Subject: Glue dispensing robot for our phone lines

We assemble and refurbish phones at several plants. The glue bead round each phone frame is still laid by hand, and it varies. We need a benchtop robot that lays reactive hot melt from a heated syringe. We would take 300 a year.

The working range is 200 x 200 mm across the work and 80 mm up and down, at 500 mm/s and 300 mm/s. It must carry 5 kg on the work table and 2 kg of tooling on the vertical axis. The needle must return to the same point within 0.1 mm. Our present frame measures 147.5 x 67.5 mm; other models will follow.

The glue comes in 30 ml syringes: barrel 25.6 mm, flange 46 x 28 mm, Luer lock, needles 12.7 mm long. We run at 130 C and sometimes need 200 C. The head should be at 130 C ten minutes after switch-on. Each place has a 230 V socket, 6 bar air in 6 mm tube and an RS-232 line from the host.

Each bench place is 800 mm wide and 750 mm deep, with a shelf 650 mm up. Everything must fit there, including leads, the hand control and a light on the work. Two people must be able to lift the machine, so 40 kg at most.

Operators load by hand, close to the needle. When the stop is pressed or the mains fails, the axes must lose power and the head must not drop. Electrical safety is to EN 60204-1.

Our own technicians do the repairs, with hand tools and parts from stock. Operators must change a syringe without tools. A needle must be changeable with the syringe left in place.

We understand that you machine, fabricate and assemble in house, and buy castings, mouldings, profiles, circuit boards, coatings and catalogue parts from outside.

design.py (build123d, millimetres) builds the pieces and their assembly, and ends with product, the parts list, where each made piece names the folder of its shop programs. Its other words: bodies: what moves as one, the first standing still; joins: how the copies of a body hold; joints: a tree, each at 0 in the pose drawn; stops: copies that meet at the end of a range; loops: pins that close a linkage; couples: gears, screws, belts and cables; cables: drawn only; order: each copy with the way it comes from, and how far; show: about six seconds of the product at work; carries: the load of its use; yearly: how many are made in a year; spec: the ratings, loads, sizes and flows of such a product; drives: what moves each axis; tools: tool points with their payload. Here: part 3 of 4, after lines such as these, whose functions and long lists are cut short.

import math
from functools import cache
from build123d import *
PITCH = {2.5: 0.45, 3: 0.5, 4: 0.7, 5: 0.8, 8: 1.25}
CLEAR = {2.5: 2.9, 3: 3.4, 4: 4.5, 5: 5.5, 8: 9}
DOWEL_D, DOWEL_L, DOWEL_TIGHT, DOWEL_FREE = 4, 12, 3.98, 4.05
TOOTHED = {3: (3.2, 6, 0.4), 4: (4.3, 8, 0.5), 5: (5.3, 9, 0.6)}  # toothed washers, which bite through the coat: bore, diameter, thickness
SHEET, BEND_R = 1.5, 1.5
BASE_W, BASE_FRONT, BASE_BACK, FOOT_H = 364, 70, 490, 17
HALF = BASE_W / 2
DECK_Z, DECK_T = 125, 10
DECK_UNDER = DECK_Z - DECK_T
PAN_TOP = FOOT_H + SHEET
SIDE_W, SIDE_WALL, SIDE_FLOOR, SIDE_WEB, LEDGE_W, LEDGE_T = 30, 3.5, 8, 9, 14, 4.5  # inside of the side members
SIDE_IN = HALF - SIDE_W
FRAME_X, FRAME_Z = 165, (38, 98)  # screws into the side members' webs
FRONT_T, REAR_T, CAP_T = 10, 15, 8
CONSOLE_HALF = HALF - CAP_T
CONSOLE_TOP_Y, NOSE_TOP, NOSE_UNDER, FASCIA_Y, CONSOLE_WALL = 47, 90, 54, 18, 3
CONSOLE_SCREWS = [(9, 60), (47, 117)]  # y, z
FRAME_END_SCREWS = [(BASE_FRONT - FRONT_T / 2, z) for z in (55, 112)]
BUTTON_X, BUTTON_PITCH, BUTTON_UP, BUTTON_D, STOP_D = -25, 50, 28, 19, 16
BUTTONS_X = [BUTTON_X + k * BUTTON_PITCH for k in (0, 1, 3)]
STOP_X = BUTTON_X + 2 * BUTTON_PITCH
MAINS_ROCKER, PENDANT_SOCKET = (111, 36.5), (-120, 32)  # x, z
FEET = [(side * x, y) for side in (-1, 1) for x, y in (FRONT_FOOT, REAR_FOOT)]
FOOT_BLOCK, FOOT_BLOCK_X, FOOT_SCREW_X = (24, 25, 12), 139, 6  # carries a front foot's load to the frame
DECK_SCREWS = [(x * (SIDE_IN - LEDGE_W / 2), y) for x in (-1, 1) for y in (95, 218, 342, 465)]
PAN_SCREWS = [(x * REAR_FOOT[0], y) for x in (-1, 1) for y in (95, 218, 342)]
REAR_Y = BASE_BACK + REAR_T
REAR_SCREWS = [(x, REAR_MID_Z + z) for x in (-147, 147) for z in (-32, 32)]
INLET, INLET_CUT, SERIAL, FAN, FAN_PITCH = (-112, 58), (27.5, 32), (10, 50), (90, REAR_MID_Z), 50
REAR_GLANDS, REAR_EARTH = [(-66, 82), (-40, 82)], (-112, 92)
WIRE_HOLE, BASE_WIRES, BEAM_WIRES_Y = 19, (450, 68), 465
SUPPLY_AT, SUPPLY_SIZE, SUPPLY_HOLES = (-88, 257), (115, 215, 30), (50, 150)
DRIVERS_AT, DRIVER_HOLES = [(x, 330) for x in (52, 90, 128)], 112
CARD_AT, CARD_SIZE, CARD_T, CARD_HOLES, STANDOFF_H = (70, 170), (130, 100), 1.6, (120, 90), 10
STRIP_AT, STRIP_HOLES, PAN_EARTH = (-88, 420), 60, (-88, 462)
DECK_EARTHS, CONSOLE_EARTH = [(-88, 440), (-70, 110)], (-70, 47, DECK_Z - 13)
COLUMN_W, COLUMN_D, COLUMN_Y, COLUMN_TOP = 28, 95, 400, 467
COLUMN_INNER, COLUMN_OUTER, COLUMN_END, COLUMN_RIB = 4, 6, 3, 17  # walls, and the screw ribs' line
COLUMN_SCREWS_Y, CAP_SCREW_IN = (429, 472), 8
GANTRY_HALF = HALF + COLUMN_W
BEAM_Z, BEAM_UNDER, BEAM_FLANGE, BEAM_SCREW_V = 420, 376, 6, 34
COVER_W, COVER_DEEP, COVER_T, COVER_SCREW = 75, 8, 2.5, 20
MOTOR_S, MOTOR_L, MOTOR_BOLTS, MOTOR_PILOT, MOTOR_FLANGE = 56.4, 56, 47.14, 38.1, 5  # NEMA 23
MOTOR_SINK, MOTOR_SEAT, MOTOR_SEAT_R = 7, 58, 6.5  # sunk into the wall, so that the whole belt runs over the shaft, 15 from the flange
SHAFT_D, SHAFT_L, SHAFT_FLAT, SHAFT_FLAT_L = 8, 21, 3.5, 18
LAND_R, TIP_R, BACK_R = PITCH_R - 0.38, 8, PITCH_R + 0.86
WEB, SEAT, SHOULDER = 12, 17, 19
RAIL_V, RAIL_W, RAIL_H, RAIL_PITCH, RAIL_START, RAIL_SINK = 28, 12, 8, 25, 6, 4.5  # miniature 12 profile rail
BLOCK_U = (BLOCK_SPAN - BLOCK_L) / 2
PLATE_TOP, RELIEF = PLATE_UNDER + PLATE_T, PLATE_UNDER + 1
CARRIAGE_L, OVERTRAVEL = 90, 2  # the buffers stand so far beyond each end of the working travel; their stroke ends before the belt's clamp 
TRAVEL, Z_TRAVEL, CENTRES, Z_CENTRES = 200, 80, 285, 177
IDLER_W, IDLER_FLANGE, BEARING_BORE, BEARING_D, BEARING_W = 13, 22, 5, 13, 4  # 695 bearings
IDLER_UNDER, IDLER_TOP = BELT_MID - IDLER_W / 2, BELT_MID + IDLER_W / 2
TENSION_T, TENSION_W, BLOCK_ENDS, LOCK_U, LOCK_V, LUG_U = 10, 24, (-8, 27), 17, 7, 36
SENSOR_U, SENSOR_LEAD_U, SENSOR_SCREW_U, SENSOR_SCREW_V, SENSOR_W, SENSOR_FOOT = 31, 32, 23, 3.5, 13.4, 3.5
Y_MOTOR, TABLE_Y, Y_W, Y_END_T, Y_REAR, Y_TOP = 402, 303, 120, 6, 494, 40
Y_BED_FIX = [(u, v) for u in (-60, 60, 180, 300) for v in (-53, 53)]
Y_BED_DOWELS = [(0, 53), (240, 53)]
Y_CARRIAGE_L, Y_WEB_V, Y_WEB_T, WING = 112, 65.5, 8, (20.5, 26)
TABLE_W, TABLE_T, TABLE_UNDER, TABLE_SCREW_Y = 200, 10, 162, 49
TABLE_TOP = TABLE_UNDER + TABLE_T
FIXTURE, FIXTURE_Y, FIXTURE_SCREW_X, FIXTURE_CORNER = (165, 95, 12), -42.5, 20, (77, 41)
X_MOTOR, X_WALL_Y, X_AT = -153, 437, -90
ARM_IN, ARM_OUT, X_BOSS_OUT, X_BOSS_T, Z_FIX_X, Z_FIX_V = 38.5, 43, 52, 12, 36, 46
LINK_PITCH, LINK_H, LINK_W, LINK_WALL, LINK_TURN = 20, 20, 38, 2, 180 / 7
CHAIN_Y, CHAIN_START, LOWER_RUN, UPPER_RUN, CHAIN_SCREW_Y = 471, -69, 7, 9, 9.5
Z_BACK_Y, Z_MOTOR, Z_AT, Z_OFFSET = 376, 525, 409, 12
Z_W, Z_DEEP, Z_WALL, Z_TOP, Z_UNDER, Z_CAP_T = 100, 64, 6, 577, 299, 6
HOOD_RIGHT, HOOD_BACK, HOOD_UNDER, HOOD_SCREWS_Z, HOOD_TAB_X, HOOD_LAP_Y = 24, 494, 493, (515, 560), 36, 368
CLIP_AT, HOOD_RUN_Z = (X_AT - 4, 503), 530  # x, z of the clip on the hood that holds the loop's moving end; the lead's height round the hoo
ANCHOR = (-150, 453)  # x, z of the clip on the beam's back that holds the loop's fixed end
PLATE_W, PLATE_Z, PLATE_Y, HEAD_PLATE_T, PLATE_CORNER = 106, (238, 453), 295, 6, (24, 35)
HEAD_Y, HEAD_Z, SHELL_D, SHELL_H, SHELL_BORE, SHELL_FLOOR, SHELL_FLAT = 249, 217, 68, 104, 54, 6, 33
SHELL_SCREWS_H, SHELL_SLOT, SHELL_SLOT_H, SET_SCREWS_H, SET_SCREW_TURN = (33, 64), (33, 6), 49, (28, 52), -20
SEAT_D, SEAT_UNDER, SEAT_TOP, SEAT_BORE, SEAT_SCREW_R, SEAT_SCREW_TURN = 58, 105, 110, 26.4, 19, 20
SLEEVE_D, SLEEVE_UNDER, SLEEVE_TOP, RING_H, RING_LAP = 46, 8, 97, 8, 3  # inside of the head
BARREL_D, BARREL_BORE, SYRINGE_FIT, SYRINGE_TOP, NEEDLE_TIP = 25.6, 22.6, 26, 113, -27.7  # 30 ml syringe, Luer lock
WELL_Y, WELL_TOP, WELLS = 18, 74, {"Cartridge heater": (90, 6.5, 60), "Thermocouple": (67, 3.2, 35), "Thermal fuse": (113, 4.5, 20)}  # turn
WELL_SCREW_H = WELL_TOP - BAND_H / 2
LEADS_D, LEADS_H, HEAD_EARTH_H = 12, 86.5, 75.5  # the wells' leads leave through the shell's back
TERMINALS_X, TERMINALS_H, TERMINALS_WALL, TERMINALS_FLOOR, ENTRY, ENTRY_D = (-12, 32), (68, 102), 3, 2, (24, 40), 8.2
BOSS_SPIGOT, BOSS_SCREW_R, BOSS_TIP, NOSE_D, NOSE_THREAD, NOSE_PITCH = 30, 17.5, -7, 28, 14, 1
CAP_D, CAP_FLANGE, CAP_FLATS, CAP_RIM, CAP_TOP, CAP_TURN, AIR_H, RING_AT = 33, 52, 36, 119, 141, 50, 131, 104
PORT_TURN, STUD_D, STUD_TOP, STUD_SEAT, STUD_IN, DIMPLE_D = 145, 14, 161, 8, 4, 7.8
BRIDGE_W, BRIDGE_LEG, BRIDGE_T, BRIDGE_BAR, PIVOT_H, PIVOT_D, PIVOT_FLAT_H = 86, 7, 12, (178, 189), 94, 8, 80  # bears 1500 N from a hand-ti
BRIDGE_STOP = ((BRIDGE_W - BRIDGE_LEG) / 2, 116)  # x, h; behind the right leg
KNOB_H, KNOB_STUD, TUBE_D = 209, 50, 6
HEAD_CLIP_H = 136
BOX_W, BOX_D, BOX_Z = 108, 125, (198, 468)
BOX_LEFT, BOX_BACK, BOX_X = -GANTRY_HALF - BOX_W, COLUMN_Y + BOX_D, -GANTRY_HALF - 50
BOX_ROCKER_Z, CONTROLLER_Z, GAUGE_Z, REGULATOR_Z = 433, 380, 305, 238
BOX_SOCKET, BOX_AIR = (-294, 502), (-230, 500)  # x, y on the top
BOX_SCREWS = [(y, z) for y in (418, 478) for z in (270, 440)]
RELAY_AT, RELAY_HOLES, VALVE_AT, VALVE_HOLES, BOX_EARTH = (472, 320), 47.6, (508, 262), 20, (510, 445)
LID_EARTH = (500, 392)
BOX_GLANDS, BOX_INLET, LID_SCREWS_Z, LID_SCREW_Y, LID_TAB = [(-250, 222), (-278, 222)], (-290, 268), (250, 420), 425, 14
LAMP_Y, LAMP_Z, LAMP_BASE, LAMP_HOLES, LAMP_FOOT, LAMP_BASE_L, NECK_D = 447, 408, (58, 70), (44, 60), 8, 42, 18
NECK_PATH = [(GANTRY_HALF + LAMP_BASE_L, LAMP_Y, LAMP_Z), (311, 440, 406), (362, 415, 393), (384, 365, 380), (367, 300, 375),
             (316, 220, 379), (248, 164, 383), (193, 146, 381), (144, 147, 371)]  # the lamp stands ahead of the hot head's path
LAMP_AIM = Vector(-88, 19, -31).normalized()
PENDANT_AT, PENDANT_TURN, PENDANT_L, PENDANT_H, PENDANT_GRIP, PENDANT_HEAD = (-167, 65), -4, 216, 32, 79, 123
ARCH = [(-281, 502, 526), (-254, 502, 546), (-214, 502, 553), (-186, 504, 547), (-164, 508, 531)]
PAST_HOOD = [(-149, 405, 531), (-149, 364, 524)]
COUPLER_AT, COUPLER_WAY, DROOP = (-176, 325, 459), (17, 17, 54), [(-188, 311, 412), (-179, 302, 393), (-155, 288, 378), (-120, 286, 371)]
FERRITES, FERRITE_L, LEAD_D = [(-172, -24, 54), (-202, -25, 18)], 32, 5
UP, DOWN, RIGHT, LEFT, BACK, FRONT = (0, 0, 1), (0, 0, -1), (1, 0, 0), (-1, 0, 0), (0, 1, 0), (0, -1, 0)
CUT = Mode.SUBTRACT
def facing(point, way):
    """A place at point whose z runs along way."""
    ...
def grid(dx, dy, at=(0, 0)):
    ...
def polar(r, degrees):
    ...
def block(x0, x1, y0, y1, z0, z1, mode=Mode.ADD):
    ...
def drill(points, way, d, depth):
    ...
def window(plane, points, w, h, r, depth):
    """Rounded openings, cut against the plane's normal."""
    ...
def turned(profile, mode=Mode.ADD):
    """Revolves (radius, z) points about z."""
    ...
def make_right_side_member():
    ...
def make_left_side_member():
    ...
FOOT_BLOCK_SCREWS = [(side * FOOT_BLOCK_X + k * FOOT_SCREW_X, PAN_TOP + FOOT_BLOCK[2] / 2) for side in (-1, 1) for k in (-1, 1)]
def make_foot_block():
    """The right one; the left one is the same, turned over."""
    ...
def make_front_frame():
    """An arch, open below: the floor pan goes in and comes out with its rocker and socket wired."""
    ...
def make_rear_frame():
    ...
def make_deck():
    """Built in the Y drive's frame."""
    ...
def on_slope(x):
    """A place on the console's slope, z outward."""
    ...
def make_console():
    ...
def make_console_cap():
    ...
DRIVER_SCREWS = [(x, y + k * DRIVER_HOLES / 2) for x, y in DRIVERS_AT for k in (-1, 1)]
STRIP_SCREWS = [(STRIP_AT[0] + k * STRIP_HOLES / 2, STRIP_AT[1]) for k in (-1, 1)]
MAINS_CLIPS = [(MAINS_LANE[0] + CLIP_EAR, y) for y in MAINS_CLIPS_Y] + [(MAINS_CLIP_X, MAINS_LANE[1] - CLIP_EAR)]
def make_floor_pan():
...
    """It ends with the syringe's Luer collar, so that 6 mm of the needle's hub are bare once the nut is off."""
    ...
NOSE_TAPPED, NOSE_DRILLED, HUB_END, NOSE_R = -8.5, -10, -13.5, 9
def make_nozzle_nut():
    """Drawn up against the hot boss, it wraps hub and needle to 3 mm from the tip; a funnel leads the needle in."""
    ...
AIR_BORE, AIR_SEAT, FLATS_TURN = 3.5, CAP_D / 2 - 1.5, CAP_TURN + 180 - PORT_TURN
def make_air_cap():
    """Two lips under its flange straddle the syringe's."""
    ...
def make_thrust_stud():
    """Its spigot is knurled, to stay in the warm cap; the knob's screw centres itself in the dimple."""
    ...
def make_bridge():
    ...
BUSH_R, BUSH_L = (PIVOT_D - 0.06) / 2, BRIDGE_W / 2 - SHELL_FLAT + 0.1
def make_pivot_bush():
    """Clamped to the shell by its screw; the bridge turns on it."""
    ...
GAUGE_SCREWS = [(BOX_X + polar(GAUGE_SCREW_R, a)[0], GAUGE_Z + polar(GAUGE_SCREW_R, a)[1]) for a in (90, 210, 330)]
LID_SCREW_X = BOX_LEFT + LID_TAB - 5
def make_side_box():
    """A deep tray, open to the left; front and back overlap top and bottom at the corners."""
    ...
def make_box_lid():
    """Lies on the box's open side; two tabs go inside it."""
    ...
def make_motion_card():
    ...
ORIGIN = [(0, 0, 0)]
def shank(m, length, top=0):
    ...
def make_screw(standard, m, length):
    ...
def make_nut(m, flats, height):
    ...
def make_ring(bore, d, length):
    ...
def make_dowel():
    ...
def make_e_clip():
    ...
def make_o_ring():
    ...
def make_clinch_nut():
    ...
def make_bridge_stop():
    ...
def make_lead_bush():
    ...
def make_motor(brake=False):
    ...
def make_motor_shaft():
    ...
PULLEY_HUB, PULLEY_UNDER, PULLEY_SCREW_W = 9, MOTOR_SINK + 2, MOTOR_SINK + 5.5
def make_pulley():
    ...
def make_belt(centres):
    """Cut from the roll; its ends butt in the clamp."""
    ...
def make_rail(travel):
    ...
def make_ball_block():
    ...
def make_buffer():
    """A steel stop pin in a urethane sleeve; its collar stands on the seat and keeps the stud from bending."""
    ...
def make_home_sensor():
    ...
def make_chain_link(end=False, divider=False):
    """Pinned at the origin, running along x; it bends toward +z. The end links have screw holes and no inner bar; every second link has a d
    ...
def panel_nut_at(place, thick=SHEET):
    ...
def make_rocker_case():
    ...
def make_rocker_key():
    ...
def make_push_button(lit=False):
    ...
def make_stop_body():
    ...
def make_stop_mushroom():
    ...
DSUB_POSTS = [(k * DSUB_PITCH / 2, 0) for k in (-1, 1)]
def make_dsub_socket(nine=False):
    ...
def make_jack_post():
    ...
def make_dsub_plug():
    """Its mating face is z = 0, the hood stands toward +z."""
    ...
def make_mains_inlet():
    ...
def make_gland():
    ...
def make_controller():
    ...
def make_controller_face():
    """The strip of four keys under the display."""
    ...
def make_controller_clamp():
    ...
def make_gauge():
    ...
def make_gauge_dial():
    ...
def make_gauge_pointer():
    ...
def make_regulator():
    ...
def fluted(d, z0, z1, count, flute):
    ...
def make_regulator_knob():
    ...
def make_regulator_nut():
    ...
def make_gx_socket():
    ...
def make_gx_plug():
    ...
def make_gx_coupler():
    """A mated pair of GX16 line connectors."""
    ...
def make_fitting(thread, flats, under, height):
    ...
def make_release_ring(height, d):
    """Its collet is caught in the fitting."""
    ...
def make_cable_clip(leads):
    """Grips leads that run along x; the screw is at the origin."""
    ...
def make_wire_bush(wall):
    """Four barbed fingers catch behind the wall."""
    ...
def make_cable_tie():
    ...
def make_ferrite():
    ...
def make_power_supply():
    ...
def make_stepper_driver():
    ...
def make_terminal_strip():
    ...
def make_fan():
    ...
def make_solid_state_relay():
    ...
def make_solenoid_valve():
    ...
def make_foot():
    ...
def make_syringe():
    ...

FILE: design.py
@cache
def make_piston():
    with BuildPart() as piston:
        turned([(0, 78), (BARREL_BORE / 2, 86), (BARREL_BORE / 2, 95), (BARREL_BORE / 2 - 1, 95), (BARREL_BORE / 2 - 1, 87), (0, 80)])
    return piston.part


@cache
def make_needle():
    with BuildPart() as needle:
        turned([(1.2, -2), (3, -2), (3, -13), (0.45, -15), (0.45, NEEDLE_TIP), (0.3, NEEDLE_TIP), (0.3, -14), (1.2, -12)])
    return needle.part


@cache
def make_knob():
    with BuildPart() as knob:
        fluted(31, KNOB_H + 14, KNOB_H + 23, 5, 11)
        turned([(0, KNOB_H), (8.5, KNOB_H), (9.5, KNOB_H + 14), (0, KNOB_H + 14)])
    return knob.part


@cache
def make_knob_screw():
    with BuildPart() as stud:
        shank(5, KNOB_STUD)
    return stud.part


# ---------------------------------------------------------------- lamp and pendant, bought
@cache
def make_lamp_base():
    w, h = LAMP_BASE
    with BuildPart() as base:
        for z, dw, dh, r in ((LAMP_FOOT, w - 4, h - 4, 22), (22, w - 6, h - 8, 21), (34, w - 16, h - 22, 17), (LAMP_BASE_L, 26, 27, 12)):
            with BuildSketch(Plane.XY.offset(z)):
                RectangleRounded(dw, dh, r)
        loft()
        with BuildSketch():
            RectangleRounded(w, h, 5)
        extrude(amount=LAMP_FOOT)
        drill([(*p, 0) for p in grid(*LAMP_HOLES)], UP, CLEAR[4], LAMP_FOOT)
        drill([(*p, LAMP_FOOT - 2) for p in grid(*LAMP_HOLES)], UP, 8.5, 20)
    return base.part


@cache
def make_lamp_neck():
    """A gooseneck in a corrugated sleeve."""
    path = Edge.make_spline([Vector(p) for p in NECK_PATH], [Vector(RIGHT), LAMP_AIM])
    count = 2 * round(path.length / 5)
    rings = [Wire.make_circle(NECK_D / 2 - 0.9 * (k % 2), Plane(path @ (k / count), Vector(UP).cross(path % (k / count)), path % (k / count))) for k in range(count + 1)]
    with BuildPart() as neck:
        add(Solid.make_loft(rings, ruled=True))
    return neck.part


LAMP_L, LAMP_R = 96, 35


@cache
def make_lamp_head():
    with BuildPart() as head:
        with BuildSketch(Plane.XZ):
            with BuildLine():
                Polyline((23, 20), (17, 17), (17, 9), (12.5, 8), (12.5, 0), (0, 0), (0, LAMP_L - 8), (LAMP_R - 3, LAMP_L - 8), (LAMP_R - 3, LAMP_L), (LAMP_R, LAMP_L), (LAMP_R - 2.5, 44))
                ThreePointArc((LAMP_R - 2.5, 44), (29.5, 31), (23, 20))
            make_face()
        revolve(axis=Axis.Z)
        with Locations((0, 0, LAMP_L - 19)):
            with PolarLocations(LAMP_R, 36):
                Box(4.2, 2, 26, mode=CUT)  # cooling ribs
        turned([(LAMP_R - 3.2, 44.5), (LAMP_R, 44.5), (LAMP_R, 45.3), (LAMP_R - 3.2, 45.3)], CUT)  # seam of hood and back
        drill([(*polar(23, turn), 17) for turn in range(45, 360, 90)], UP, 6, 14)  # sunk for the back's screws
    return head.part


def pendant_outline(inset):
    grip, head = PENDANT_GRIP / 2 - inset, PENDANT_HEAD / 2 - inset
    with BuildSketch() as outline:
        Polygon((0, inset), (grip, inset), (grip, 100), (head, 122), (head, PENDANT_L - inset), (0, PENDANT_L - inset), align=None)
        mirror(about=Plane.YZ)
        fillet([v for v in outline.vertices() if abs(v.X) > 1], 14 - inset / 2)
    return outline.sketch


SCREEN_Y, KEYS_Y, KEYS_W = (134, 203), (13, 126), 64


@cache
def make_pendant():
    with BuildPart() as case:
        extrude(pendant_outline(0), PENDANT_H, dir=UP)
        fillet(case.edges().group_by(Axis.Z)[-1], 5)
        fillet(case.edges().group_by(Axis.Z)[0], 3)
        block(-PENDANT_HEAD, PENDANT_HEAD, *SCREEN_Y, PENDANT_H - 5, PENDANT_H, CUT)
        window(Plane.XY.offset(PENDANT_H), [(0, sum(KEYS_Y) / 2)], KEYS_W, KEYS_Y[1] - KEYS_Y[0], 3, 1)
        add(make_pendant_keys(), mode=CUT)
        block(-9, 9, 0, 6, PENDANT_H / 2 - 4.3, PENDANT_H / 2 + 4.3, CUT)
        drill([(x, 0, PENDANT_H / 2) for x, _ in DSUB_POSTS], BACK, 2.5, 5)
    return case.part


@cache
def make_pendant_screen():
    with BuildPart() as screen:
        block(-PENDANT_HEAD / 2, PENDANT_HEAD / 2, *SCREEN_Y, PENDANT_H - 5, PENDANT_H)
        fillet(screen.edges().filter_by(Axis.Y).group_by(Axis.Z)[-1], 4.5)
        window(Plane.XY.offset(PENDANT_H), [(0, sum(SCREEN_Y) / 2)], 72, 54, 1, 0.3)
    return screen.part


@cache
def make_pendant_keys():
    with BuildPart() as keys:
        with BuildSketch(Plane.XY.offset(PENDANT_H - 3)):
            with Locations((0, KEYS_Y[0] + 29)):
                with GridLocations(15, 13, 4, 4):
                    RectangleRounded(13, 10, 2)
            with Locations((0, KEYS_Y[0] + 76)):
                with GridLocations(15, 14, 4, 3):
                    RectangleRounded(13, 12, 5)
            with Locations((0, KEYS_Y[1] - 8)):
                RectangleRounded(19, 9, 3)
                with GridLocations(44, 0, 2, 1):
                    RectangleRounded(12, 9, 3)
        extrude(amount=3.6)
        block(-KEYS_W / 2, KEYS_W / 2, *KEYS_Y, PENDANT_H - 4, PENDANT_H - 3)  # the mat under the case's face
    return keys.part


# ---------------------------------------------------------------- where every copy lies
PLACES = {}  # piece: [(place, the unit that it belongs to)]
SCREWS = {}  # piece: (standard, thread, length)
WASHED = {}  # screw: its toothed washer


def place(name, unit, *where):
    PLACES.setdefault(name, []).extend((at, unit) for at in where)


def screws(name, size, unit, frame, points, way):
    """Screws whose heads bear at the points and face along way."""
    standard, m, length = size.replace("M", "").replace("x", " ").split()
    SCREWS[name] = (standard, float(m), float(length))
    place(name, unit, *[frame * facing(p, way) for p in points])

def bonded(name, size, unit, frame, points, way):
    """The same, but the first has a toothed washer, which carries the protective earth through the coat."""
    m = int(size.split("M")[1].split("x")[0])
    WASHED[name] = f"Bond washer M{m}"
    place(WASHED[name], name, frame * facing(points[0], way))
    screws(name, size, unit, frame, [Vector(points[0]) + Vector(way) * TOOTHED[m][2], *points[1:]], way)


def placed(name, piece=None):
    piece = piece or make_screw(*SCREWS[name])
    return [at * piece for at, _ in PLACES[name]]


def copies(name, *units):
    return [f"{name}-{k + 1}" for k, (_, unit) in enumerate(PLACES[name]) if not units or unit in units]


def panel(point, out):
    """A place on an upright panel: z outward, y up."""
    return Location(Plane(point, Vector(UP).cross(Vector(out)), out))


HERE = Location()
DRIVES = {"y": Location(Plane((0, Y_MOTOR, DECK_UNDER), FRONT, UP)),
          "x": Location(Plane((X_MOTOR, X_WALL_Y, BEAM_Z), RIGHT, FRONT)),
          "z": Location(Plane((X_AT - Z_OFFSET, Z_BACK_Y, Z_MOTOR), DOWN, FRONT))}
DRAWN_AT = {"y": Y_MOTOR - TABLE_Y, "x": X_AT - X_MOTOR, "z": Z_MOTOR - Z_AT}
CARRIAGES = {axis: DRIVES[axis] * Pos(DRAWN_AT[axis], 0, 0) for axis in DRIVES}
STROKES = {"y": (TRAVEL, CENTRES, (-1, 1)), "x": (TRAVEL, CENTRES, (-1, 1)), "z": (Z_TRAVEL, Z_CENTRES, (1,))}
MOTORS = {"y": "Motor", "x": "Motor", "z": "Brake motor"}
SLIDES = {"y": ("Y carriage", Y_CARRIAGE_L), "x": ("X carriage", CARRIAGE_L), "z": ("Z slide", CARRIAGE_L)}
TABLE, HEAD = Pos(0, TABLE_Y, TABLE_TOP), Pos(X_AT, HEAD_Y, HEAD_Z)

# Base
for name in ("Right side member", "Left side member", "Front frame", "Rear frame", "Console", "Floor pan", "Rear panel", "Right column", "Left column", "Beam back", "Side box", "Box lid"):
    place(name, "frame", HERE)
place("Deck", "frame", DRIVES["y"])
for side in (-1, 1):
    bonded("Deck screw", "ISO4762 M4x10", "frame", HERE, [(x, y, DECK_UNDER - LEDGE_T) for x, y in DECK_SCREWS if x * side > 0], DOWN)
for y, way in ((BASE_FRONT - FRONT_T, FRONT), (REAR_Y - 5, BACK)):
    bonded("Frame screw", "ISO4762 M5x20", "frame", HERE, [(x, y, z) for x in (-FRAME_X, FRAME_X) for z in FRAME_Z], way)
for point in DECK_EARTHS:
    bonded("Deck earth screw", "ISO7380 M4x6", "frame", HERE, [(*point, DECK_UNDER)], DOWN)
bonded("Console earth screw", "ISO7380 M4x6", "frame", HERE, [CONSOLE_EARTH], DOWN)
place("Console cap", "frame", Pos(CONSOLE_HALF, 0, 0), Pos(-HALF, 0, 0))
for side in (-1, 1):
    screws("Console screw", "ISO7380 M4x16", "frame", HERE, [(side * HALF, *p) for p in CONSOLE_SCREWS + FRAME_END_SCREWS], (side, 0, 0))
place("Push button", "frame", *map(on_slope, BUTTONS_X[:2]))
place("Start button", "frame", on_slope(BUTTONS_X[2]))
place("Button nut", "frame", *[panel_nut_at(on_slope(x), CONSOLE_WALL) for x in BUTTONS_X])
place("Stop button", "frame", on_slope(STOP_X))
place("Stop mushroom", "frame", on_slope(STOP_X))
place("Stop nut", "frame", panel_nut_at(on_slope(STOP_X), CONSOLE_WALL))
screws("Pan screw", "ISO7380 M4x8", "frame", HERE, [(*p, FOOT_H) for p in PAN_SCREWS], DOWN)
place("Foot", "frame", *[Pos(*p, FOOT_H) for p in FEET])
place("Foot block", "frame", *[Pos(side * FOOT_BLOCK_X, BASE_FRONT - FRONT_T, PAN_TOP + FOOT_BLOCK[2] / 2) * Rot(0, 90 - 90 * side, 0) for side in (-1, 1)])
screws("Foot block screw", "ISO4762 M4x16", "frame", HERE, [(x, BASE_FRONT, z) for x, z in FOOT_BLOCK_SCREWS], BACK)
place("Clinch nut", "pan", *[facing((*p, FOOT_H), DOWN) for p in DRIVER_SCREWS + STRIP_SCREWS + MAINS_CLIPS])
for point, turn in zip(MAINS_CLIPS, (-90, -90, 180)):
    place("Lead clip", "pan", Pos(*point, PAN_TOP) * Rot(0, 0, turn))
screws("Clip screw", "ISO7380 M3x6", "pan", HERE, [(*p, PAN_TOP + 2.4) for p in MAINS_CLIPS], UP)
place("Power supply", "pan", Pos(*SUPPLY_AT, PAN_TOP))
screws("Supply screw", "ISO7380 M4x6", "pan", HERE, [(*p, FOOT_H) for p in grid(*SUPPLY_HOLES, SUPPLY_AT)], DOWN)
place("Stepper driver", "pan", *[Pos(*p, PAN_TOP) for p in DRIVERS_AT])
screws("Driver screw", "ISO4762 M3x6", "pan", HERE, [(*p, PAN_TOP + 3) for p in DRIVER_SCREWS], UP)
place("Terminal strip", "pan", Pos(*STRIP_AT, PAN_TOP))
screws("Strip screw", "ISO7380 M3x8", "pan", HERE, [(*p, PAN_TOP + 4) for p in STRIP_SCREWS], UP)
CARD_Z = PAN_TOP + STANDOFF_H
place("Standoff", "pan", *[Pos(*p, PAN_TOP) for p in grid(*CARD_HOLES, CARD_AT)])
place("Motion card", "pan", Pos(*CARD_AT, CARD_Z))
screws("Standoff screw", "ISO7380 M3x6", "pan", HERE, [(*p, FOOT_H) for p in grid(*CARD_HOLES, CARD_AT)], DOWN)
screws("Card screw", "ISO7380 M3x6", "pan", HERE, [(*p, CARD_Z + CARD_T) for p in grid(*CARD_HOLES, CARD_AT)], UP)


def on_fascia(at):
    return panel((at[0], FASCIA_Y, at[1]), FRONT)


def on_rear(at):
    return panel((at[0], REAR_Y + SHEET, at[1]), BACK)


def on_box(z):
    return panel((BOX_X, COLUMN_Y, z), FRONT)


def on_box_back(at):
    return panel((at[0], BOX_BACK, at[1]), BACK)


for unit, at in (("pan", on_fascia(MAINS_ROCKER)), ("box", on_box(BOX_ROCKER_Z))):
    place("Rocker switch", unit, at)
    place("Rocker key", unit, at)
for name, unit, at in (("D-shell socket", "pan", on_fascia(PENDANT_SOCKET)), ("Serial socket", "rear", on_rear(SERIAL))):
    place(name, unit, at)
    place("Jack post", unit, *[at * Pos(*p, 1) for p in DSUB_POSTS])
    place("Jack nut", unit, *[panel_nut_at(at * Pos(*p, 0)) * Rot(0, 0, 30) for p in DSUB_POSTS])
for unit, at in (("pan", facing((*PAN_EARTH, FOOT_H), DOWN)), ("rear", on_rear(REAR_EARTH)), ("box", facing((-GANTRY_HALF, *BOX_EARTH), RIGHT)),
                 ("lid", facing((BOX_LEFT, *LID_EARTH), LEFT))):
    screws("Earth stud", "ISO7380 M4x10", unit, at, ORIGIN, UP)
    place("Toothed washer", unit, panel_nut_at(at))
    place("Earth nut", unit, panel_nut_at(at, SHEET + 0.5))
for unit, at in [("rear", on_rear(p)) for p in REAR_GLANDS] + [("box", on_box_back(p)) for p in BOX_GLANDS]:
    place("Gland", unit, at)
    place("Gland nut", unit, panel_nut_at(at))
place("Mains inlet", "rear", on_rear(INLET))
place("Fan", "rear", panel_nut_at(on_rear(FAN)))
screws("Fan screw", "ISO7380 M4x12", "rear", on_rear(FAN), [(*p, 0) for p in grid(FAN_PITCH, FAN_PITCH)], UP)
screws("Rear screw", "ISO7380 M3x8", "frame", HERE, [(x, REAR_Y + SHEET, z) for x, z in REAR_SCREWS], BACK)

# The three drives
for axis, at in DRIVES.items():
    travel, centres, sides = STROKES[axis]
    moving, idler = CARRIAGES[axis], at * Pos(centres, 0, 0)
    drive, rotor, wheel, car = (f"{axis} {unit}" for unit in ("drive", "rotor", "idler", "carriage"))
    for name, unit in ((MOTORS[axis], drive), (MOTORS[axis] + " shaft", rotor)):
        place(name, unit, at * Pos(0, 0, MOTOR_SINK))
    place("Pulley", rotor, at)
    for way, r in ((RIGHT, SHAFT_FLAT), (BACK, SHAFT_D / 2)):
        screws("Pulley screw", "ISO4026 M4x5", rotor, at, [Vector(way) * (r + 5) + Vector(0, 0, PULLEY_SCREW_W)], way)
    screws("Motor screw", "ISO4762 M4x14", drive, at, [(*p, MOTOR_SINK - MOTOR_FLANGE) for p in MOTOR_SCREWS], DOWN)
    place("Z belt" if axis == "z" else "Belt", drive, at)
    place("Z rail" if axis == "z" else "Rail", drive, *[at * Pos(0, side * RAIL_V, SEAT) for side in sides])
    screws("Rail screw", "ISO4762 M3x10", drive, at, [(*p, SEAT + RAIL_H - RAIL_SINK) for p in rail_holes(travel, sides)], UP)
    place("Ball block", car, *[moving * Pos(u, side * RAIL_V, SEAT) for side in sides for u in (-BLOCK_U, BLOCK_U)])
    place("Buffer", drive, *[at * Pos(*p, SEAT) for p in buffer_holes(travel, sides, SLIDES[axis][1])])
    place("Home sensor", drive, at * Pos(0, 0, WEB))
    screws("Sensor screw", "ISO4762 M2.5x8", drive, at, [(*p, WEB + SENSOR_FOOT) for p in SENSOR_SCREWS], UP)
    place("Idler block", drive, idler)
    place("Idler pin", drive, idler)
    place("Tension lug", drive, idler * Pos(LUG_U, 0, 0))
    screws("Lock screw", "ISO4762 M4x16", drive, at, [(*p, -TENSION_T) for p in tension_screws(centres)], DOWN)
    screws("Tension screw", "ISO4762 M4x25", drive, idler, [(LUG_U + TENSION_T / 2, 0, -TENSION_T / 2)], RIGHT)
    place("Idler", wheel, idler * Pos(0, 0, IDLER_UNDER))
    for ring, unit in (("Bearing inner ring", drive), ("Bearing outer ring", wheel)):
        place(ring, unit, idler * facing((0, 0, IDLER_UNDER + BEARING_W), DOWN), idler * Pos(0, 0, IDLER_TOP - BEARING_W))
    place("Bearing spacer", drive, idler * Pos(0, 0, IDLER_UNDER + BEARING_W))
    place("E-clip", drive, idler * Pos(0, 0, IDLER_TOP) * Rot(0, 0, 180))
    for name in ("Clamp base", "Clamp cover", "Home flag"):
        place(name, car, moving)
    screws("Clamp screw", "ISO4762 M2.5x10", car, moving, [(u, BACK_R + SHEET, w) for u, w in CLAMP_SCREWS], BACK)
    screws("Clamp fixing", "ISO4762 M3x10", car, moving, [(*p, PLATE_TOP - 3) for p in CLAMP_FIXINGS], UP)
    screws("Block screw", "ISO4762 M3x6", car, moving, [(*p, PLATE_TOP - 3) for p in block_screws(sides)], UP)
    screws("Flag screw", "ISO7380 M3x6", car, moving, [(*p, RELIEF - SHEET) for p in FLAG_SCREWS], DOWN)
    place(SLIDES[axis][0], car, moving)

# Y axis and table
Y = DRIVES["y"]
place("Y bed", "frame", Y)
place("Y cover", "frame", Y)
place("Dowel", "y drive", *[Y * Pos(*p, WEB + 2 - DOWEL_L) for p in Y_BED_DOWELS])
screws("Bed screw", "ISO4762 M4x12", "frame", Y, [(*p, WEB + 2) for p in Y_BED_FIX], UP)
place("Y end plate", "frame", Y * Pos(Y_ENDS[0] - Y_END_T, 0, 0), Y * Pos(Y_ENDS[1], 0, 0))
for u, way in ((Y_ENDS[0] - Y_END_T, LEFT), (Y_ENDS[1] + Y_END_T, RIGHT)):
    screws("End screw", "ISO7380 M3x12", "frame", Y, [(u, *p) for p in Y_END_SCREWS], way)
place("Table", "y carriage", TABLE)
place("Dowel", "y carriage", *[TABLE * Pos(side * Y_WEB_V, 0, -TABLE_T - 7) for side in (-1, 1)])
screws("Table screw", "ISO4762 M4x16", "y carriage", TABLE, [(*p, -4.5) for p in TABLE_SCREWS], UP)
place("Fixture", "y carriage", TABLE * Pos(0, FIXTURE_Y, 0))
place("Front stop", "y carriage", TABLE * Pos(0, FRONT_STOP_Y, 0))
place("Side stop", "y carriage", TABLE * Pos(SIDE_STOP_X, 0, 0))
screws("Fixture screw", "ISO4762 M4x12", "y carriage", TABLE, [(*p, FIXTURE[2] - 6) for p in FIXTURE_SCREWS], UP)
screws("Stop screw", "ISO4762 M3x12", "y carriage", TABLE, [(*p, FIXTURE[2] - 6) for p in STOP_SCREWS], UP)

# Gantry
place("Beam", "frame", DRIVES["x"])
for side in (-1, 1):
    place("Dowel", "frame", *[facing((side * (HALF - 8), BASE_WIRES[0], z), (side, 0, 0)) for z in FRAME_Z])
    place("Dowel", "beam", *[facing((side * (HALF - 8), *p), (side, 0, 0)) for p in BEAM_DOWELS])
    for heights, name in ((FRAME_Z, "Column screw"), (COLUMN_SCREWS_Z[2:], "Beam screw")):
        bonded(name, "ISO4762 M5x16", "frame", HERE, [(side * (HALF + COLUMN_INNER), y, z) for y in COLUMN_SCREWS_Y for z in heights], (side, 0, 0))
    place("Column cap", "frame", Pos(side * (HALF + COLUMN_W / 2), COLUMN_Y + COLUMN_D / 2, COLUMN_TOP) * Rot(0, 0, 90 - 90 * side))
    screws("Column cap screw", "ISO7380 M3x8", "frame", HERE, [(side * RIB_X, y, COLUMN_TOP + SHEET) for y in COLUMN_CAP_Y], UP)
place("Wire bush", "column", facing((HALF, *BASE_WIRES), LEFT))
place("Wire bush", "frame", facing((SIDE_IN, *BASE_WIRES), LEFT), facing((HALF, BEAM_WIRES_Y, BEAM_Z), LEFT))
place("Long wire bush", "frame", Pos(*CHAIN_WIRES, COLUMN_TOP))
place("X cover", "frame", panel((0, COLUMN_Y, BEAM_Z), FRONT))
screws("Cover screw", "ISO7380 M3x14", "frame", HERE, [(x, COLUMN_Y - COVER_DEEP, z) for x, z in COVER_SCREWS], FRONT)
screws("Back screw", "ISO7380 M3x8", "frame", HERE, [(x, COLUMN_BACK + SHEET, z) for x, z in COVER_SCREWS], BACK)
ANCHOR_CLIP = panel((ANCHOR[0], COLUMN_BACK + SHEET, ANCHOR[1]), BACK) * Rot(0, 0, -90)
place("Cable clip", "back", ANCHOR_CLIP)
place("Clinch nut", "back", panel_nut_at(ANCHOR_CLIP))
screws("Clip screw", "ISO7380 M3x6", "back", ANCHOR_CLIP, [(0, 0, 2.4)], UP)

# Drag chain: the links up to the bend lie still, those past the last that ever bends ride with the carriage
ROLLING = range(LOWER_RUN, LOWER_RUN + 12)
LINKS = [Pos(x, CHAIN_Y, z) * Rot(0, -heading, 0) for x, z, heading, _ in CHAIN_PINS]
LINK_UNITS = ["frame" if k < ROLLING[0] else f"link {k}" if k in ROLLING else "x carriage" for k in range(len(LINKS))]
place("Chain end", "frame", LINKS[0])
for k in range(1, len(LINKS) - 1):
    place("Chain link" if k % 2 else "Divided chain link", LINK_UNITS[k], LINKS[k])
place("Chain end", "x carriage", LINKS[-1])
screws("Chain screw", "ISO7380 M3x10", "frame", LINKS[0], [(*p, 4.5 - LINK_H / 2) for p in CHAIN_SCREWS], UP)

# Z axis
Z, Z_MID = DRIVES["z"], Pos(X_AT, 0, 0)
place("Z housing", "z drive", Z)
place("Dowel", "x carriage", *[facing((X_AT, Z_BACK_Y + DOWEL_L / 2, BEAM_Z + side * Z_FIX_V), FRONT) for side in (-1, 1)])
screws("Housing screw", "ISO4762 M5x20", "z drive", Z, [(*p, WEB) for p in Z_FIXINGS], UP)
place("Z cap", "z drive", Pos(X_AT, Z_BACK_Y, Z_TOP), Pos(X_AT, Z_BACK_Y, Z_UNDER - Z_CAP_T))
for u, way in ((Z_ENDS[0] - Z_CAP_T, LEFT), (Z_ENDS[1] + Z_CAP_T, RIGHT)):
    screws("Z cap screw", "ISO7380 M3x14", "z drive", Z, [(u, *p) for p in Z_CAP_SCREWS], way)
place("Z cover", "z drive", Z * Pos(sum(Z_ENDS) / 2, Z_OFFSET, Z_DEEP))
screws("Cover screw", "ISO7380 M3x14", "z drive", Z, [(*p, Z_DEEP + COVER_DEEP) for p in grid(Z_TOP - Z_UNDER + Z_CAP_T, 2 * COVER_SCREW, (sum(Z_ENDS) / 2, Z_OFFSET))], UP)
place("Motor hood", "z drive", Z_MID)
screws("Hood screw", "ISO7380 M3x8", "z drive", Z_MID, [(HOOD_TAB_X, Z_BACK_Y + SHEET, z) for z in HOOD_SCREWS_Z], BACK)
screws("Hood side screw", "ISO7380 M3x6", "z drive", Z_MID, [(-Z_W / 2 - SHEET, HOOD_LAP_Y, z) for z in HOOD_SCREWS_Z], LEFT)
CLIP = panel((CLIP_AT[0], HOOD_BACK, CLIP_AT[1]), BACK) * Rot(0, 0, -90)
place("Cable clip", "z drive", CLIP)
screws("Clip screw", "ISO7380 M3x6", "z drive", CLIP, [(0, 0, 2.4)], UP)
screws("Hood chain screw", "ISO7380 M3x8", "z drive", LINKS[-1], [(*p, 4.5 - LINK_H / 2) for p in CHAIN_SCREWS], UP)
place("Clinch nut", "z drive", panel_nut_at(CLIP), *[Z_MID * Pos(*p, HOOD_TOP) for p in HOOD_CHAIN_SCREWS])

# Head
for name in ("Head plate", "Head spacer", "Heater shell", "Heat sleeve", "Upper ring", "Seat plate", "Nozzle boss", "Nozzle nut", "Piston", "Needle", "Thrust stud"):
    place(name, "z carriage", HEAD)
place("Syringe", "z carriage", HEAD * Rot(0, 0, CAP_TURN))
place("Air cap", "z carriage", HEAD * Rot(0, 0, PORT_TURN - 180))
HEAD_CLIP = HEAD * panel((0, PLATE_FRONT, HEAD_CLIP_H), FRONT) * Rot(0, 0, 180)
place("Lead clip", "z carriage", HEAD_CLIP)
screws("Lead clip screw", "ISO7380 M3x8", "z carriage", HEAD_CLIP, [(0, 0, 2.4)], UP)
screws("Plate screw", "ISO10642 M4x16", "z carriage", HEAD, [(x, PLATE_FRONT, h) for x, h in PLATE_SCREWS], FRONT)
screws("Shell screw", "ISO10642 M5x25", "z carriage", HEAD, [(0, PLATE_BACK, h) for h in SHELL_SCREWS_H], BACK)
screws("Sleeve screw", "ISO4026 M5x10", "z carriage", HEAD, [SET_SCREW_WAY * (SLEEVE_D / 2 + 10) + Vector(0, 0, h) for h in SET_SCREWS_H], SET_SCREW_WAY)
screws("Boss screw", "ISO4762 M3x10", "z carriage", HEAD, [(side * BOSS_SCREW_R, 0, BOSS_FLANGE) for side in (-1, 1)], DOWN)
screws("Seat screw", "ISO10642 M3x20", "z carriage", HEAD, [(*p, SEAT_TOP) for p in SEAT_SCREWS], UP)
bonded("Head earth screw", "ISO7380 M3x6", "z carriage", HEAD, [(0, SHELL_FLAT, HEAD_EARTH_H)], BACK)
place("Lead bush", "z carriage", HEAD * Pos(*ENTRY, TERMINALS_H[1]))
place("Bridge stop", "z carriage", HEAD * facing((BRIDGE_STOP[0], PLATE_FRONT, BRIDGE_STOP[1]), FRONT))
place("Lower ring", "z carriage", HEAD * Pos(0, 0, SHELL_FLOOR))
for name, (turn, d, depth) in WELLS.items():
    place(name, "z carriage", HEAD * Pos(*polar(well_r(turn), turn), WELL_TOP - depth))
    screws("Well screw", "ISO4026 M2.5x4", "z carriage", HEAD, [(*polar(well_r(turn) + d / 2 + 4, turn), WELL_SCREW_H)], polar(1, turn))
place("O-ring", "z carriage", HEAD * Pos(0, 0, RING_AT))
CAP_PORT = HEAD * facing(AIR_WAY * AIR_SEAT + Vector(0, 0, AIR_H), AIR_WAY)
place("Cap fitting", "z carriage", CAP_PORT)
place("Cap fitting ring", "z carriage", CAP_PORT)
for side in (-1, 1):
    pivot = HEAD * facing((side * SHELL_FLAT, 0, PIVOT_H), (side, 0, 0))
    place("Pivot bush", "z carriage", pivot)
    screws("Pivot screw", "ISO7380 M5x16", "z carriage", pivot, [(0, 0, BUSH_L)], UP)
place("Bridge", "bridge", HEAD)
place("Knob", "knob", HEAD)
place("Knob screw", "knob", HEAD * Pos(0, 0, KNOB_H))
place("Knob nut", "knob", HEAD * Pos(0, 0, BRIDGE_BAR[1]))
COUPLER = facing(COUPLER_AT, COUPLER_WAY)
place("Line connector", "connector", COUPLER)
OVER, TOP, UNDER = [(COUPLER * Pos(0, 0, z)).position for z in (44, 31, -31)]


def tie_at(before, point, after, side):
    """Round the lead at point and the air tube on that side of it."""
    way = ((Vector(point) - Vector(before)).normalized() + (Vector(after) - Vector(point)).normalized()).normalized()
    return Location(Plane(point, Vector(side) - way * way.dot(Vector(side)), -way)) * Pos(TUBE_D / 2, 0, 0)


TIES = [tie_at(*ARCH[1:4], BACK), tie_at(PAST_HOOD[1], OVER, TOP, BACK), tie_at(UNDER, *DROOP[:2], BACK), tie_at(*DROOP[1:], BACK)]
place("Cable tie", "frame", TIES[0])
place("Cable tie", "z carriage", *TIES[1:])

# Side box
WALL = -GANTRY_HALF - SHEET
screws("Box screw", "ISO7380 M4x8", "box", HERE, [(WALL, *p) for p in BOX_SCREWS], LEFT)
place("Solid-state relay", "box", panel((WALL, *RELAY_AT), LEFT))
screws("Relay screw", "ISO4762 M4x10", "box", HERE, [(WALL - 3, *p) for p in RELAY_SCREWS], LEFT)
place("Solenoid valve", "box", panel((WALL, *VALVE_AT), LEFT))
screws("Valve screw", "ISO4762 M3x22", "box", HERE, [(WALL - 18.5, *p) for p in VALVE_SCREWS], LEFT)
for z, names in ((CONTROLLER_Z, ("Temperature controller", "Controller face", "Controller clamp")), (GAUGE_Z, ("Gauge", "Gauge dial", "Gauge pointer")),
                 (REGULATOR_Z, ("Regulator", "Regulator knob", "Regulator nut"))):
    for name in names:
        place(name, "box", on_box(z))
screws("Gauge screw", "ISO7380 M3x6", "box", HERE, [(x, COLUMN_Y - 2, z) for x, z in GAUGE_SCREWS], FRONT)
place("Clinch nut", "box", *[facing((x, COLUMN_Y + SHEET, z), BACK) for x, z in GAUGE_SCREWS], *[facing((-GANTRY_HALF, *p), RIGHT) for p in VALVE_SCREWS])
place("Clinch nut", "lid", *[facing((LID_SCREW_X, BOX_BACK - 2 * SHEET, z), FRONT) for z in LID_SCREWS_Z], Pos(LID_SCREW_X, LID_SCREW_Y, BOX_Z[0] + 2 * SHEET))
SOCKET = Pos(*BOX_SOCKET, BOX_Z[1])
place("Head socket", "box", SOCKET)
place("Head plug", "box", SOCKET)
place("Socket nut", "box", panel_nut_at(SOCKET))
for at in (Pos(*BOX_AIR, BOX_Z[1]), on_box_back(BOX_INLET)):
    place("Bulkhead fitting", "box", at)
    place("Bulkhead ring", "box", at)
    place("Bulkhead nut", "box", panel_nut_at(at))
screws("Lid screw", "ISO7380 M3x5", "box", HERE, [(LID_SCREW_X, BOX_BACK, z) for z in LID_SCREWS_Z], BACK)
screws("Lid screw", "ISO7380 M3x5", "box", HERE, [(LID_SCREW_X, LID_SCREW_Y, BOX_Z[0])], DOWN)

# Lamp and pendant
LAMP, LAMP_HEAD = panel((GANTRY_HALF, LAMP_Y, LAMP_Z), RIGHT), facing(NECK_PATH[-1], LAMP_AIM)
place("Lamp base", "frame", LAMP)
place("Lamp neck", "frame", HERE)
place("Lamp head", "frame", LAMP_HEAD)
place("Lamp lens", "frame", LAMP_HEAD * Pos(0, 0, LAMP_L - 8))
screws("Lamp screw", "ISO4762 M4x12", "frame", LAMP, [(*p, LAMP_FOOT - 2) for p in grid(*LAMP_HOLES)], UP)
PENDANT = Pos(*PENDANT_AT, DECK_Z) * Rot(0, 0, PENDANT_TURN)
for name in ("Pendant", "Pendant screen", "Pendant keys"):
    place(name, "frame", PENDANT)
PENDANT_PLUG, FREE_PLUG = PENDANT * panel((0, 0, PENDANT_H / 2), FRONT), Pos(-201, -25, 132) * Rot(180, 0, 80)
place("Pendant plug", "frame", PENDANT_PLUG)
place("Free plug", "frame", FREE_PLUG)
place("Ferrite", "frame", *[Pos(*p) for p in FERRITES])

if __name__ == "__main__":
    assembly = Compound(children=[
        *placed("Right side member", make_right_side_member()),  # Right side member
        *placed("Left side member", make_left_side_member()),  # Left side member
        *placed("Front frame", make_front_frame()),  # Front frame
        *placed("Rear frame", make_rear_frame()),  # Rear frame
        *placed("Console", make_console()),  # Console
        *placed("Floor pan", make_floor_pan()),  # Floor pan
        *placed("Rear panel", make_rear_panel()),  # Rear panel
        *placed("Right column", make_right_column()),  # Right column
        *placed("Left column", make_left_column()),  # Left column
        *placed("Beam back", make_beam_back()),  # Beam back
        *placed("Side box", make_side_box()),  # Side box
        *placed("Box lid", make_box_lid()),  # Box lid
        *placed("Deck", make_deck()),  # Deck
        *placed("Deck screw"),  # Deck screw
        *placed("Frame screw"),  # Frame screw
        *placed("Deck earth screw"),  # Deck earth screw
        *placed("Console earth screw"),  # Console earth screw
        *placed("Bond washer M3", make_ring(*TOOTHED[3])),  # Bond washer M3
        *placed("Bond washer M4", make_ring(*TOOTHED[4])),  # Bond washer M4
        *placed("Bond washer M5", make_ring(*TOOTHED[5])),  # Bond washer M5
        *placed("Console cap", make_console_cap()),  # Console cap
        *placed("Console screw"),  # Console screw
        *placed("Push button", make_push_button()),  # Push button
        *placed("Start button", make_push_button(lit=True)),  # Start button

        *placed("Button nut", make_nut(BUTTON_D, 22, 3)),  # Button nut
        *placed("Stop button", make_stop_body()),  # Stop button
        *placed("Stop mushroom", make_stop_mushroom()),  # Stop mushroom
        *placed("Stop nut", make_nut(STOP_D, 19, 3)),  # Stop nut
        *placed("Pan screw"),  # Pan screw
        *placed("Foot", make_foot()),  # Foot
        *placed("Foot block", make_foot_block()),  # Foot block
        *placed("Foot block screw"),  # Foot block screw
        *placed("Clinch nut", make_clinch_nut()),  # Clinch nut
        *placed("Power supply", make_power_supply()),  # Power supply
        *placed("Supply screw"),  # Supply screw
        *placed("Stepper driver", make_stepper_driver()),  # Stepper driver
        *placed("Driver screw"),  # Driver screw
        *placed("Terminal strip", make_terminal_strip()),  # Terminal strip
        *placed("Strip screw"),  # Strip screw
        *placed("Standoff", make_nut(3, 5.5, STANDOFF_H)),  # Standoff
        *placed("Motion card", make_motion_card()),  # Motion card
        *placed("Standoff screw"),  # Standoff screw
        *placed("Card screw"),  # Card screw
        *placed("Rocker switch", make_rocker_case()),  # Rocker switch
        *placed("Rocker key", make_rocker_key()),  # Rocker key
        *placed("D-shell socket", make_dsub_socket()),  # D-shell socket
        *placed("Serial socket", make_dsub_socket(nine=True)),  # Serial socket
        *placed("Jack post", make_jack_post()),  # Jack post
        *placed("Jack nut", make_nut(3, 5.5, 2.4)),  # Jack nut
        *placed("Earth stud"),  # Earth stud
        *placed("Toothed washer", make_ring(*TOOTHED[4])),  # Toothed washer
        *placed("Earth nut", make_nut(4, 7, 3.2)),  # Earth nut
        *placed("Gland", make_gland()),  # Gland
        *placed("Gland nut", make_nut(12, 15, 4)),  # Gland nut
        *placed("Mains inlet", make_mains_inlet()),  # Mains inlet
        *placed("Fan", make_fan()),  # Fan
        *placed("Fan screw"),  # Fan screw
        *placed("Rear screw"),  # Rear screw
        *placed("Motor", make_motor()),  # Motor
        *placed("Motor shaft", make_motor_shaft()),  # Motor shaft
        *placed("Brake motor", make_motor(brake=True)),  # Brake motor
        *placed("Brake motor shaft", make_motor_shaft()),  # Brake motor shaft
        *placed("Pulley", make_pulley()),  # Pulley
        *placed("Pulley screw"),  # Pulley screw
        *placed("Motor screw"),  # Motor screw
        *placed("Belt", make_belt(CENTRES)),  # Belt
        *placed("Rail", make_rail(TRAVEL)),  # Rail
        *placed("Rail screw"),  # Rail screw
        *placed("Ball block", make_ball_block()),  # Ball block
        *placed("Buffer", make_buffer()),  # Buffer
        *placed("Home sensor", make_home_sensor()),  # Home sensor
        *placed("Sensor screw"),  # Sensor screw
        *placed("Idler block", make_idler_block()),  # Idler block
        *placed("Idler pin", make_idler_pin()),  # Idler pin
        *placed("Tension lug", make_tension_lug()),  # Tension lug
        *placed("Lock screw"),  # Lock screw
        *placed("Tension screw"),  # Tension screw
        *placed("Idler", make_idler()),  # Idler
        *placed("Bearing inner ring", make_ring(BEARING_BORE, 7.6, BEARING_W)),  # Bearing inner ring
        *placed("Bearing outer ring", make_ring(7.7, BEARING_D, BEARING_W)),  # Bearing outer ring
        *placed("Bearing spacer", make_bearing_spacer()),  # Bearing spacer
        *placed("E-clip", make_e_clip()),  # E-clip
        *placed("Clamp base", make_clamp_base()),  # Clamp base
        *placed("Clamp cover", make_clamp_cover()),  # Clamp cover
        *placed("Home flag", make_home_flag()),  # Home flag
        *placed("Clamp screw"),  # Clamp screw
        *placed("Clamp fixing"),  # Clamp fixing
        *placed("Block screw"),  # Block screw
        *placed("Flag screw"),  # Flag screw
        *placed("Y carriage", make_y_carriage()),  # Y carriage
        *placed("X carriage", make_x_carriage()),  # X carriage
        *placed("Z belt", make_belt(Z_CENTRES)),  # Z belt
        *placed("Z rail", make_rail(Z_TRAVEL)),  # Z rail
        *placed("Z slide", make_z_slide()),  # Z slide
        *placed("Y bed", make_y_bed()),  # Y bed
        *placed("Y cover", make_y_cover()),  # Y cover
        *placed("Dowel", make_dowel()),  # Dowel
        *placed("Bed screw"),  # Bed screw
        *placed("Y end plate", make_y_end_plate()),  # Y end plate
        *placed("End screw"),  # End screw
        *placed("Table", make_table()),  # Table
        *placed("Table screw"),  # Table screw
        *placed("Fixture", make_fixture()),  # Fixture
        *placed("Front stop", make_front_stop()),  # Front stop
        *placed("Side stop", make_side_stop()),  # Side stop
        *placed("Fixture screw"),  # Fixture screw
        *placed("Stop screw"),  # Stop screw
        *placed("Beam", make_beam()),  # Beam
        *placed("Column screw"),  # Column screw
        *placed("Beam screw"),  # Beam screw
        *placed("Column cap", make_column_cap()),  # Column cap
        *placed("Column cap screw"),  # Column cap screw
        *placed("Wire bush", make_wire_bush(COLUMN_INNER)),  # Wire bush
        *placed("Long wire bush", make_wire_bush(BEAM_FLANGE)),  # Long wire bush
        *placed("X cover", make_x_cover()),  # X cover
        *placed("Cover screw"),  # Cover screw
        *placed("Back screw"),  # Back screw
        *placed("Chain end", make_chain_link(end=True)),  # Chain end
        *placed("Chain link", make_chain_link()),  # Chain link
        *placed("Divided chain link", make_chain_link(divider=True)),  # Divided chain link
        *placed("Chain screw"),  # Chain screw
        *placed("Z housing", make_z_housing()),  # Z housing
        *placed("Housing screw"),  # Housing screw
        *placed("Z cap", make_z_cap()),  # Z cap
        *placed("Z cap screw"),  # Z cap screw
        *placed("Z cover", make_z_cover()),  # Z cover
        *placed("Motor hood", make_motor_hood()),  # Motor hood
        *placed("Hood screw"),  # Hood screw
        *placed("Hood side screw"),  # Hood side screw
        *placed("Cable clip", make_cable_clip(2)),  # Cable clip
        *placed("Clip screw"),  # Clip screw
        *placed("Hood chain screw"),  # Hood chain screw
        *placed("Head plate", make_head_plate()),  # Head plate
        *placed("Head spacer", make_head_spacer()),  # Head spacer
        *placed("Heater shell", make_heater_shell()),  # Heater shell
        *placed("Heat sleeve", make_heat_sleeve()),  # Heat sleeve
        *placed("Nozzle boss", make_nozzle_boss()),  # Nozzle boss
        *placed("Nozzle nut", make_nozzle_nut()),  # Nozzle nut
        *placed("Seat plate", make_seat_plate()),  # Seat plate
        *placed("Seat screw"),  # Seat screw
        *placed("Lead bush", make_lead_bush()),  # Lead bush
        *placed("Bridge stop", make_bridge_stop()),  # Bridge stop
        *placed("Piston", make_piston()),  # Piston
        *placed("Needle", make_needle()),  # Needle
        *placed("Thrust stud", make_thrust_stud()),  # Thrust stud
        *placed("Syringe", make_syringe()),  # Syringe
        *placed("Air cap", make_air_cap()),  # Air cap
        *placed("Lead clip", make_cable_clip(1)),  # Lead clip
        *placed("Lead clip screw"),  # Lead clip screw
        *placed("Plate screw"),  # Plate screw
        *placed("Shell screw"),  # Shell screw
        *placed("Sleeve screw"),  # Sleeve screw
        *placed("Boss screw"),  # Boss screw
        *placed("Head earth screw"),  # Head earth screw
        *placed("Lower ring", make_lower_ring()),  # Lower ring
        *placed("Upper ring", make_upper_ring()),  # Upper ring
        *placed("Cartridge heater", make_ring(0, *WELLS["Cartridge heater"][1:])),  # Cartridge heater
        *placed("Well screw"),  # Well screw
        *placed("Thermocouple", make_ring(0, *WELLS["Thermocouple"][1:])),  # Thermocouple
        *placed("Thermal fuse", make_ring(0, *WELLS["Thermal fuse"][1:])),  # Thermal fuse
        *placed("O-ring", make_o_ring()),  # O-ring
        *placed("Cap fitting", make_fitting(5, 10, 4, 11)),  # Cap fitting
        *placed("Cap fitting ring", make_release_ring(11, 12)),  # Cap fitting ring
        *placed("Pivot bush", make_pivot_bush()),  # Pivot bush
        *placed("Pivot screw"),  # Pivot screw
        *placed("Bridge", make_bridge()),  # Bridge
        *placed("Knob", make_knob()),  # Knob
        *placed("Knob screw", make_knob_screw()),  # Knob screw
        *placed("Knob nut", make_nut(5, 8, 2.5)),  # Knob nut
        *placed("Line connector", make_gx_coupler()),  # Line connector
        *placed("Cable tie", make_cable_tie()),  # Cable tie
        *placed("Box screw"),  # Box screw
        *placed("Solid-state relay", make_solid_state_relay()),  # Solid-state relay
        *placed("Relay screw"),  # Relay screw
        *placed("Solenoid valve", make_solenoid_valve()),  # Solenoid valve
        *placed("Valve screw"),  # Valve screw
        *placed("Temperature controller", make_controller()),  # Temperature controller
        *placed("Controller face", make_controller_face()),  # Controller face
        *placed("Controller clamp", make_controller_clamp()),  # Controller clamp
        *placed("Gauge", make_gauge()),  # Gauge
        *placed("Gauge dial", make_gauge_dial()),  # Gauge dial
        *placed("Gauge pointer", make_gauge_pointer()),  # Gauge pointer
        *placed("Regulator", make_regulator()),  # Regulator
        *placed("Regulator knob", make_regulator_knob()),  # Regulator knob
        *placed("Regulator nut", make_regulator_nut()),  # Regulator nut
        *placed("Gauge screw"),  # Gauge screw
        *placed("Head socket", make_gx_socket()),  # Head socket
        *placed("Head plug", make_gx_plug()),  # Head plug
        *placed("Socket nut", make_nut(16, 19, 3)),  # Socket nut
        *placed("Bulkhead fitting", make_fitting(12, 14, 14, 10)),  # Bulkhead fitting
        *placed("Bulkhead ring", make_release_ring(10, 14)),  # Bulkhead ring
        *placed("Bulkhead nut", make_nut(12, 15, 4)),  # Bulkhead nut
        *placed("Lid screw"),  # Lid screw
        *placed("Lamp base", make_lamp_base()),  # Lamp base
        *placed("Lamp neck", make_lamp_neck()),  # Lamp neck
        *placed("Lamp head", make_lamp_head()),  # Lamp head
        *placed("Lamp lens", make_ring(0, 2 * LAMP_R - 6, 3)),  # Lamp lens
        *placed("Lamp screw"),  # Lamp screw
        *placed("Pendant", make_pendant()),  # Pendant
        *placed("Pendant screen", make_pendant_screen()),  # Pendant screen
        *placed("Pendant keys", make_pendant_keys()),  # Pendant keys
        *placed("Pendant plug", make_dsub_plug()),  # Pendant plug
        *placed("Free plug", make_dsub_plug()),  # Free plug
        *placed("Ferrite", make_ferrite()),  # Ferrite
    ])


# ---------------------------------------------------------------- product
def made(material, finish, **more):
    return {"material": material, "finish": finish, **more}


def bought(name, material, finish, grams, *threads, **more):
    return {"bought": name, "material": material, "finish": finish, "grams": grams, **({"threads": list(threads)} if threads else {}), **more}


def thread(male, d, pitch, z0, z1, at=(0, 0)):
    return {"male": male, "d": d, "pitch": pitch, "from": [*at, z0], "to": [*at, z1]}


def panel_nut(d, pitch, height, grams):
    return bought(f"panel nut M{d}x{pitch}", "brass", "nickel", grams, thread(False, d, pitch, 0, height))


PROFILE, PLATE, STEEL, CLEAR_ANODISED = "aluminium 6063-T6", "aluminium 6061-T6", "steel DC01", "anodised aluminium"
WHITE, GREY, GOLD, ORANGE = "#ecedeb paint", "#b4b7b6 paint", "#c9a861 anodised aluminium", "#dd8f1c plastic"
MADE = {
    **{name: made(PROFILE, CLEAR_ANODISED) for name in ("Right side member", "Left side member", "Right column", "Left column", "Beam", "X cover", "X carriage", "Y bed",
                                                        "Y cover", "Y carriage", "Z housing", "Z cover", "Z slide")},
    **{name: made(PLATE, CLEAR_ANODISED) for name in ("Front frame", "Rear frame", "Foot block", "Y end plate", "Table", "Z cap", "Idler", "Idler block", "Tension lug", "Clamp base")},
    **{name: made(PLATE, GOLD) for name in ("Head plate", "Head spacer", "Heater shell")},
    "Bridge": made("aluminium 7075-T6", GOLD, threads=[thread(False, 5, PITCH[5], *BRIDGE_BAR)]),
    **{name: made(STEEL, WHITE) for name in ("Floor pan", "Rear panel", "Side box", "Box lid")},
    **{name: made(STEEL, GREY) for name in ("Beam back", "Column cap", "Motor hood")},
    **{name: made(STEEL, "zinc steel") for name in ("Clamp cover", "Home flag")},
    **{name: made("phenolic laminate", "#c8702a plastic") for name in ("Front stop", "Side stop")},
    **{name: made("PPS-GF40", "black plastic") for name in ("Lower ring", "Upper ring")},
    "Nozzle boss": made("brass C360", "brass", threads=[thread(True, NOSE_THREAD, NOSE_PITCH, BOSS_TIP, -THREAD_RELIEF)]),
    "Nozzle nut": made("brass C360", "brass", threads=[thread(False, NOSE_THREAD, NOSE_PITCH, 0, NOSE_TAPPED)]), "Thrust stud": made("brass C360", "brass"),
    **{name: made(PLATE, "aluminium") for name in ("Heat sleeve", "Seat plate", "Air cap", "Bearing spacer")},
    "Deck": made(PLATE, GREY), "Console": made(PROFILE, WHITE), "Console cap": made(PLATE, WHITE), "Fixture": made("phenolic laminate", ORANGE),
    **{name: made("stainless steel 303", "stainless steel") for name in ("Idler pin", "Pivot bush")}, "Motion card": made("FR4", "green plastic"),
}
MOTOR, RAIL = "NEMA stepper motor 23, 56 x 56, D shaft 8, 1.2 N m, 24 V 2.8 A", "profile rail and carriage miniature 12, standard, cut to length, 2.84 kN"
BRAKE_MOTOR = MOTOR + ", with spring-applied brake 1 N m, 24 V 9 W"
CHAIN, LAMP_UNIT, PENDANT_UNIT = "drag chain 15 x 30, R45, pitch 20", "gooseneck LED machine lamp 24 V 5 W, 550 neck", "teach pendant 5 V 1 W, colour display, RS-232"
ROCKER, STOP = "rocker switch KCD4, lit, 2-pole, 230 V 16 A", "emergency stop button 16 mm, 30 mm head, twist release, 2 NC, 3 A"
CONTROLLER, GAUGE = "panel temperature controller 48 x 48, 230 V 5 W, 12 V output for SSR", "flange pressure gauge 40, 0 to 10 bar, push-in 4"
REGULATOR, SYRINGE, KNOB = "panel air regulator 0.5 to 8.5 bar, G1/8, with push-in fittings", "hot-melt syringe 30 ml with piston, Luer lock", f"star knob 30 with stud M5x{KNOB_STUD}"
BULKHEAD, FITTING, BELT = "bulkhead push-in fitting M12, tube 6", "push-in fitting M5, tube 6", "timing belt HTD 3M, 10 wide, polyurethane with steel cords, {} long"
BOUGHT = {
    **{name: {"bought": f"{standard} M{m:g}x{length:g}", "finish": "stainless steel" if standard in ("ISO7380", "ISO10642") else "blackened steel"} for name, (standard, m, length) in SCREWS.items()},
    "Clinch nut": {"bought": "CLINCH M3"}, "Jack nut": {"bought": "ISO4032 M3"}, "Earth nut": {"bought": "ISO4032 M4"},
    "Knob nut": {"bought": "ISO4035 M5"}, "Dowel": {"bought": f"ISO2338 {DOWEL_D}x{DOWEL_L}"}, "E-clip": {"bought": "DIN6799 4"},
    "Bearing inner ring": {"bought": "BEARING 695"}, "Bearing outer ring": {"bought": "BEARING 695"}, "Gland": {"bought": "GLAND M12", "finish": "black plastic"},
    "O-ring": {"bought": "ORING 19x2", "material": "rubber FKM"},
    "Gland nut": panel_nut(12, 1.5, 4, 2.7), "Bulkhead nut": panel_nut(12, 1, 4, 2.7), "Button nut": panel_nut(BUTTON_D, 1, 3, 3.4), "Stop nut": panel_nut(STOP_D, 1, 3, 3), "Socket nut": panel_nut(16, 1, 3, 3),
    "Standoff": bought("hexagon standoff M3x10", "brass", "brass", 1.6, thread(False, 3, 0.5, 0, STANDOFF_H)),
    "Bridge stop": bought("hexagon standoff M4x40, stud 6", "brass", "brass", 15, thread(True, 4, 0.7, 0, -HEAD_PLATE_T)),
    "Jack post": bought("D-shell jack post M3", "brass", "nickel", 0.9, thread(True, 3, 0.5, 0, -6)),
    "Foot": bought("rubber foot 40 x 17 with steel cup, stud M8x13", "rubber", "black rubber", 45, thread(True, 8, 1.25, 0, 13)),
    "Motor": bought(MOTOR, "laminated steel", "black paint", 690), "Motor shaft": bought(MOTOR, "stainless steel 303", "ground steel", 11),
    "Brake motor": bought(BRAKE_MOTOR, "laminated steel", "black paint", 1020), "Brake motor shaft": bought(BRAKE_MOTOR, "stainless steel 303", "ground steel", 11),
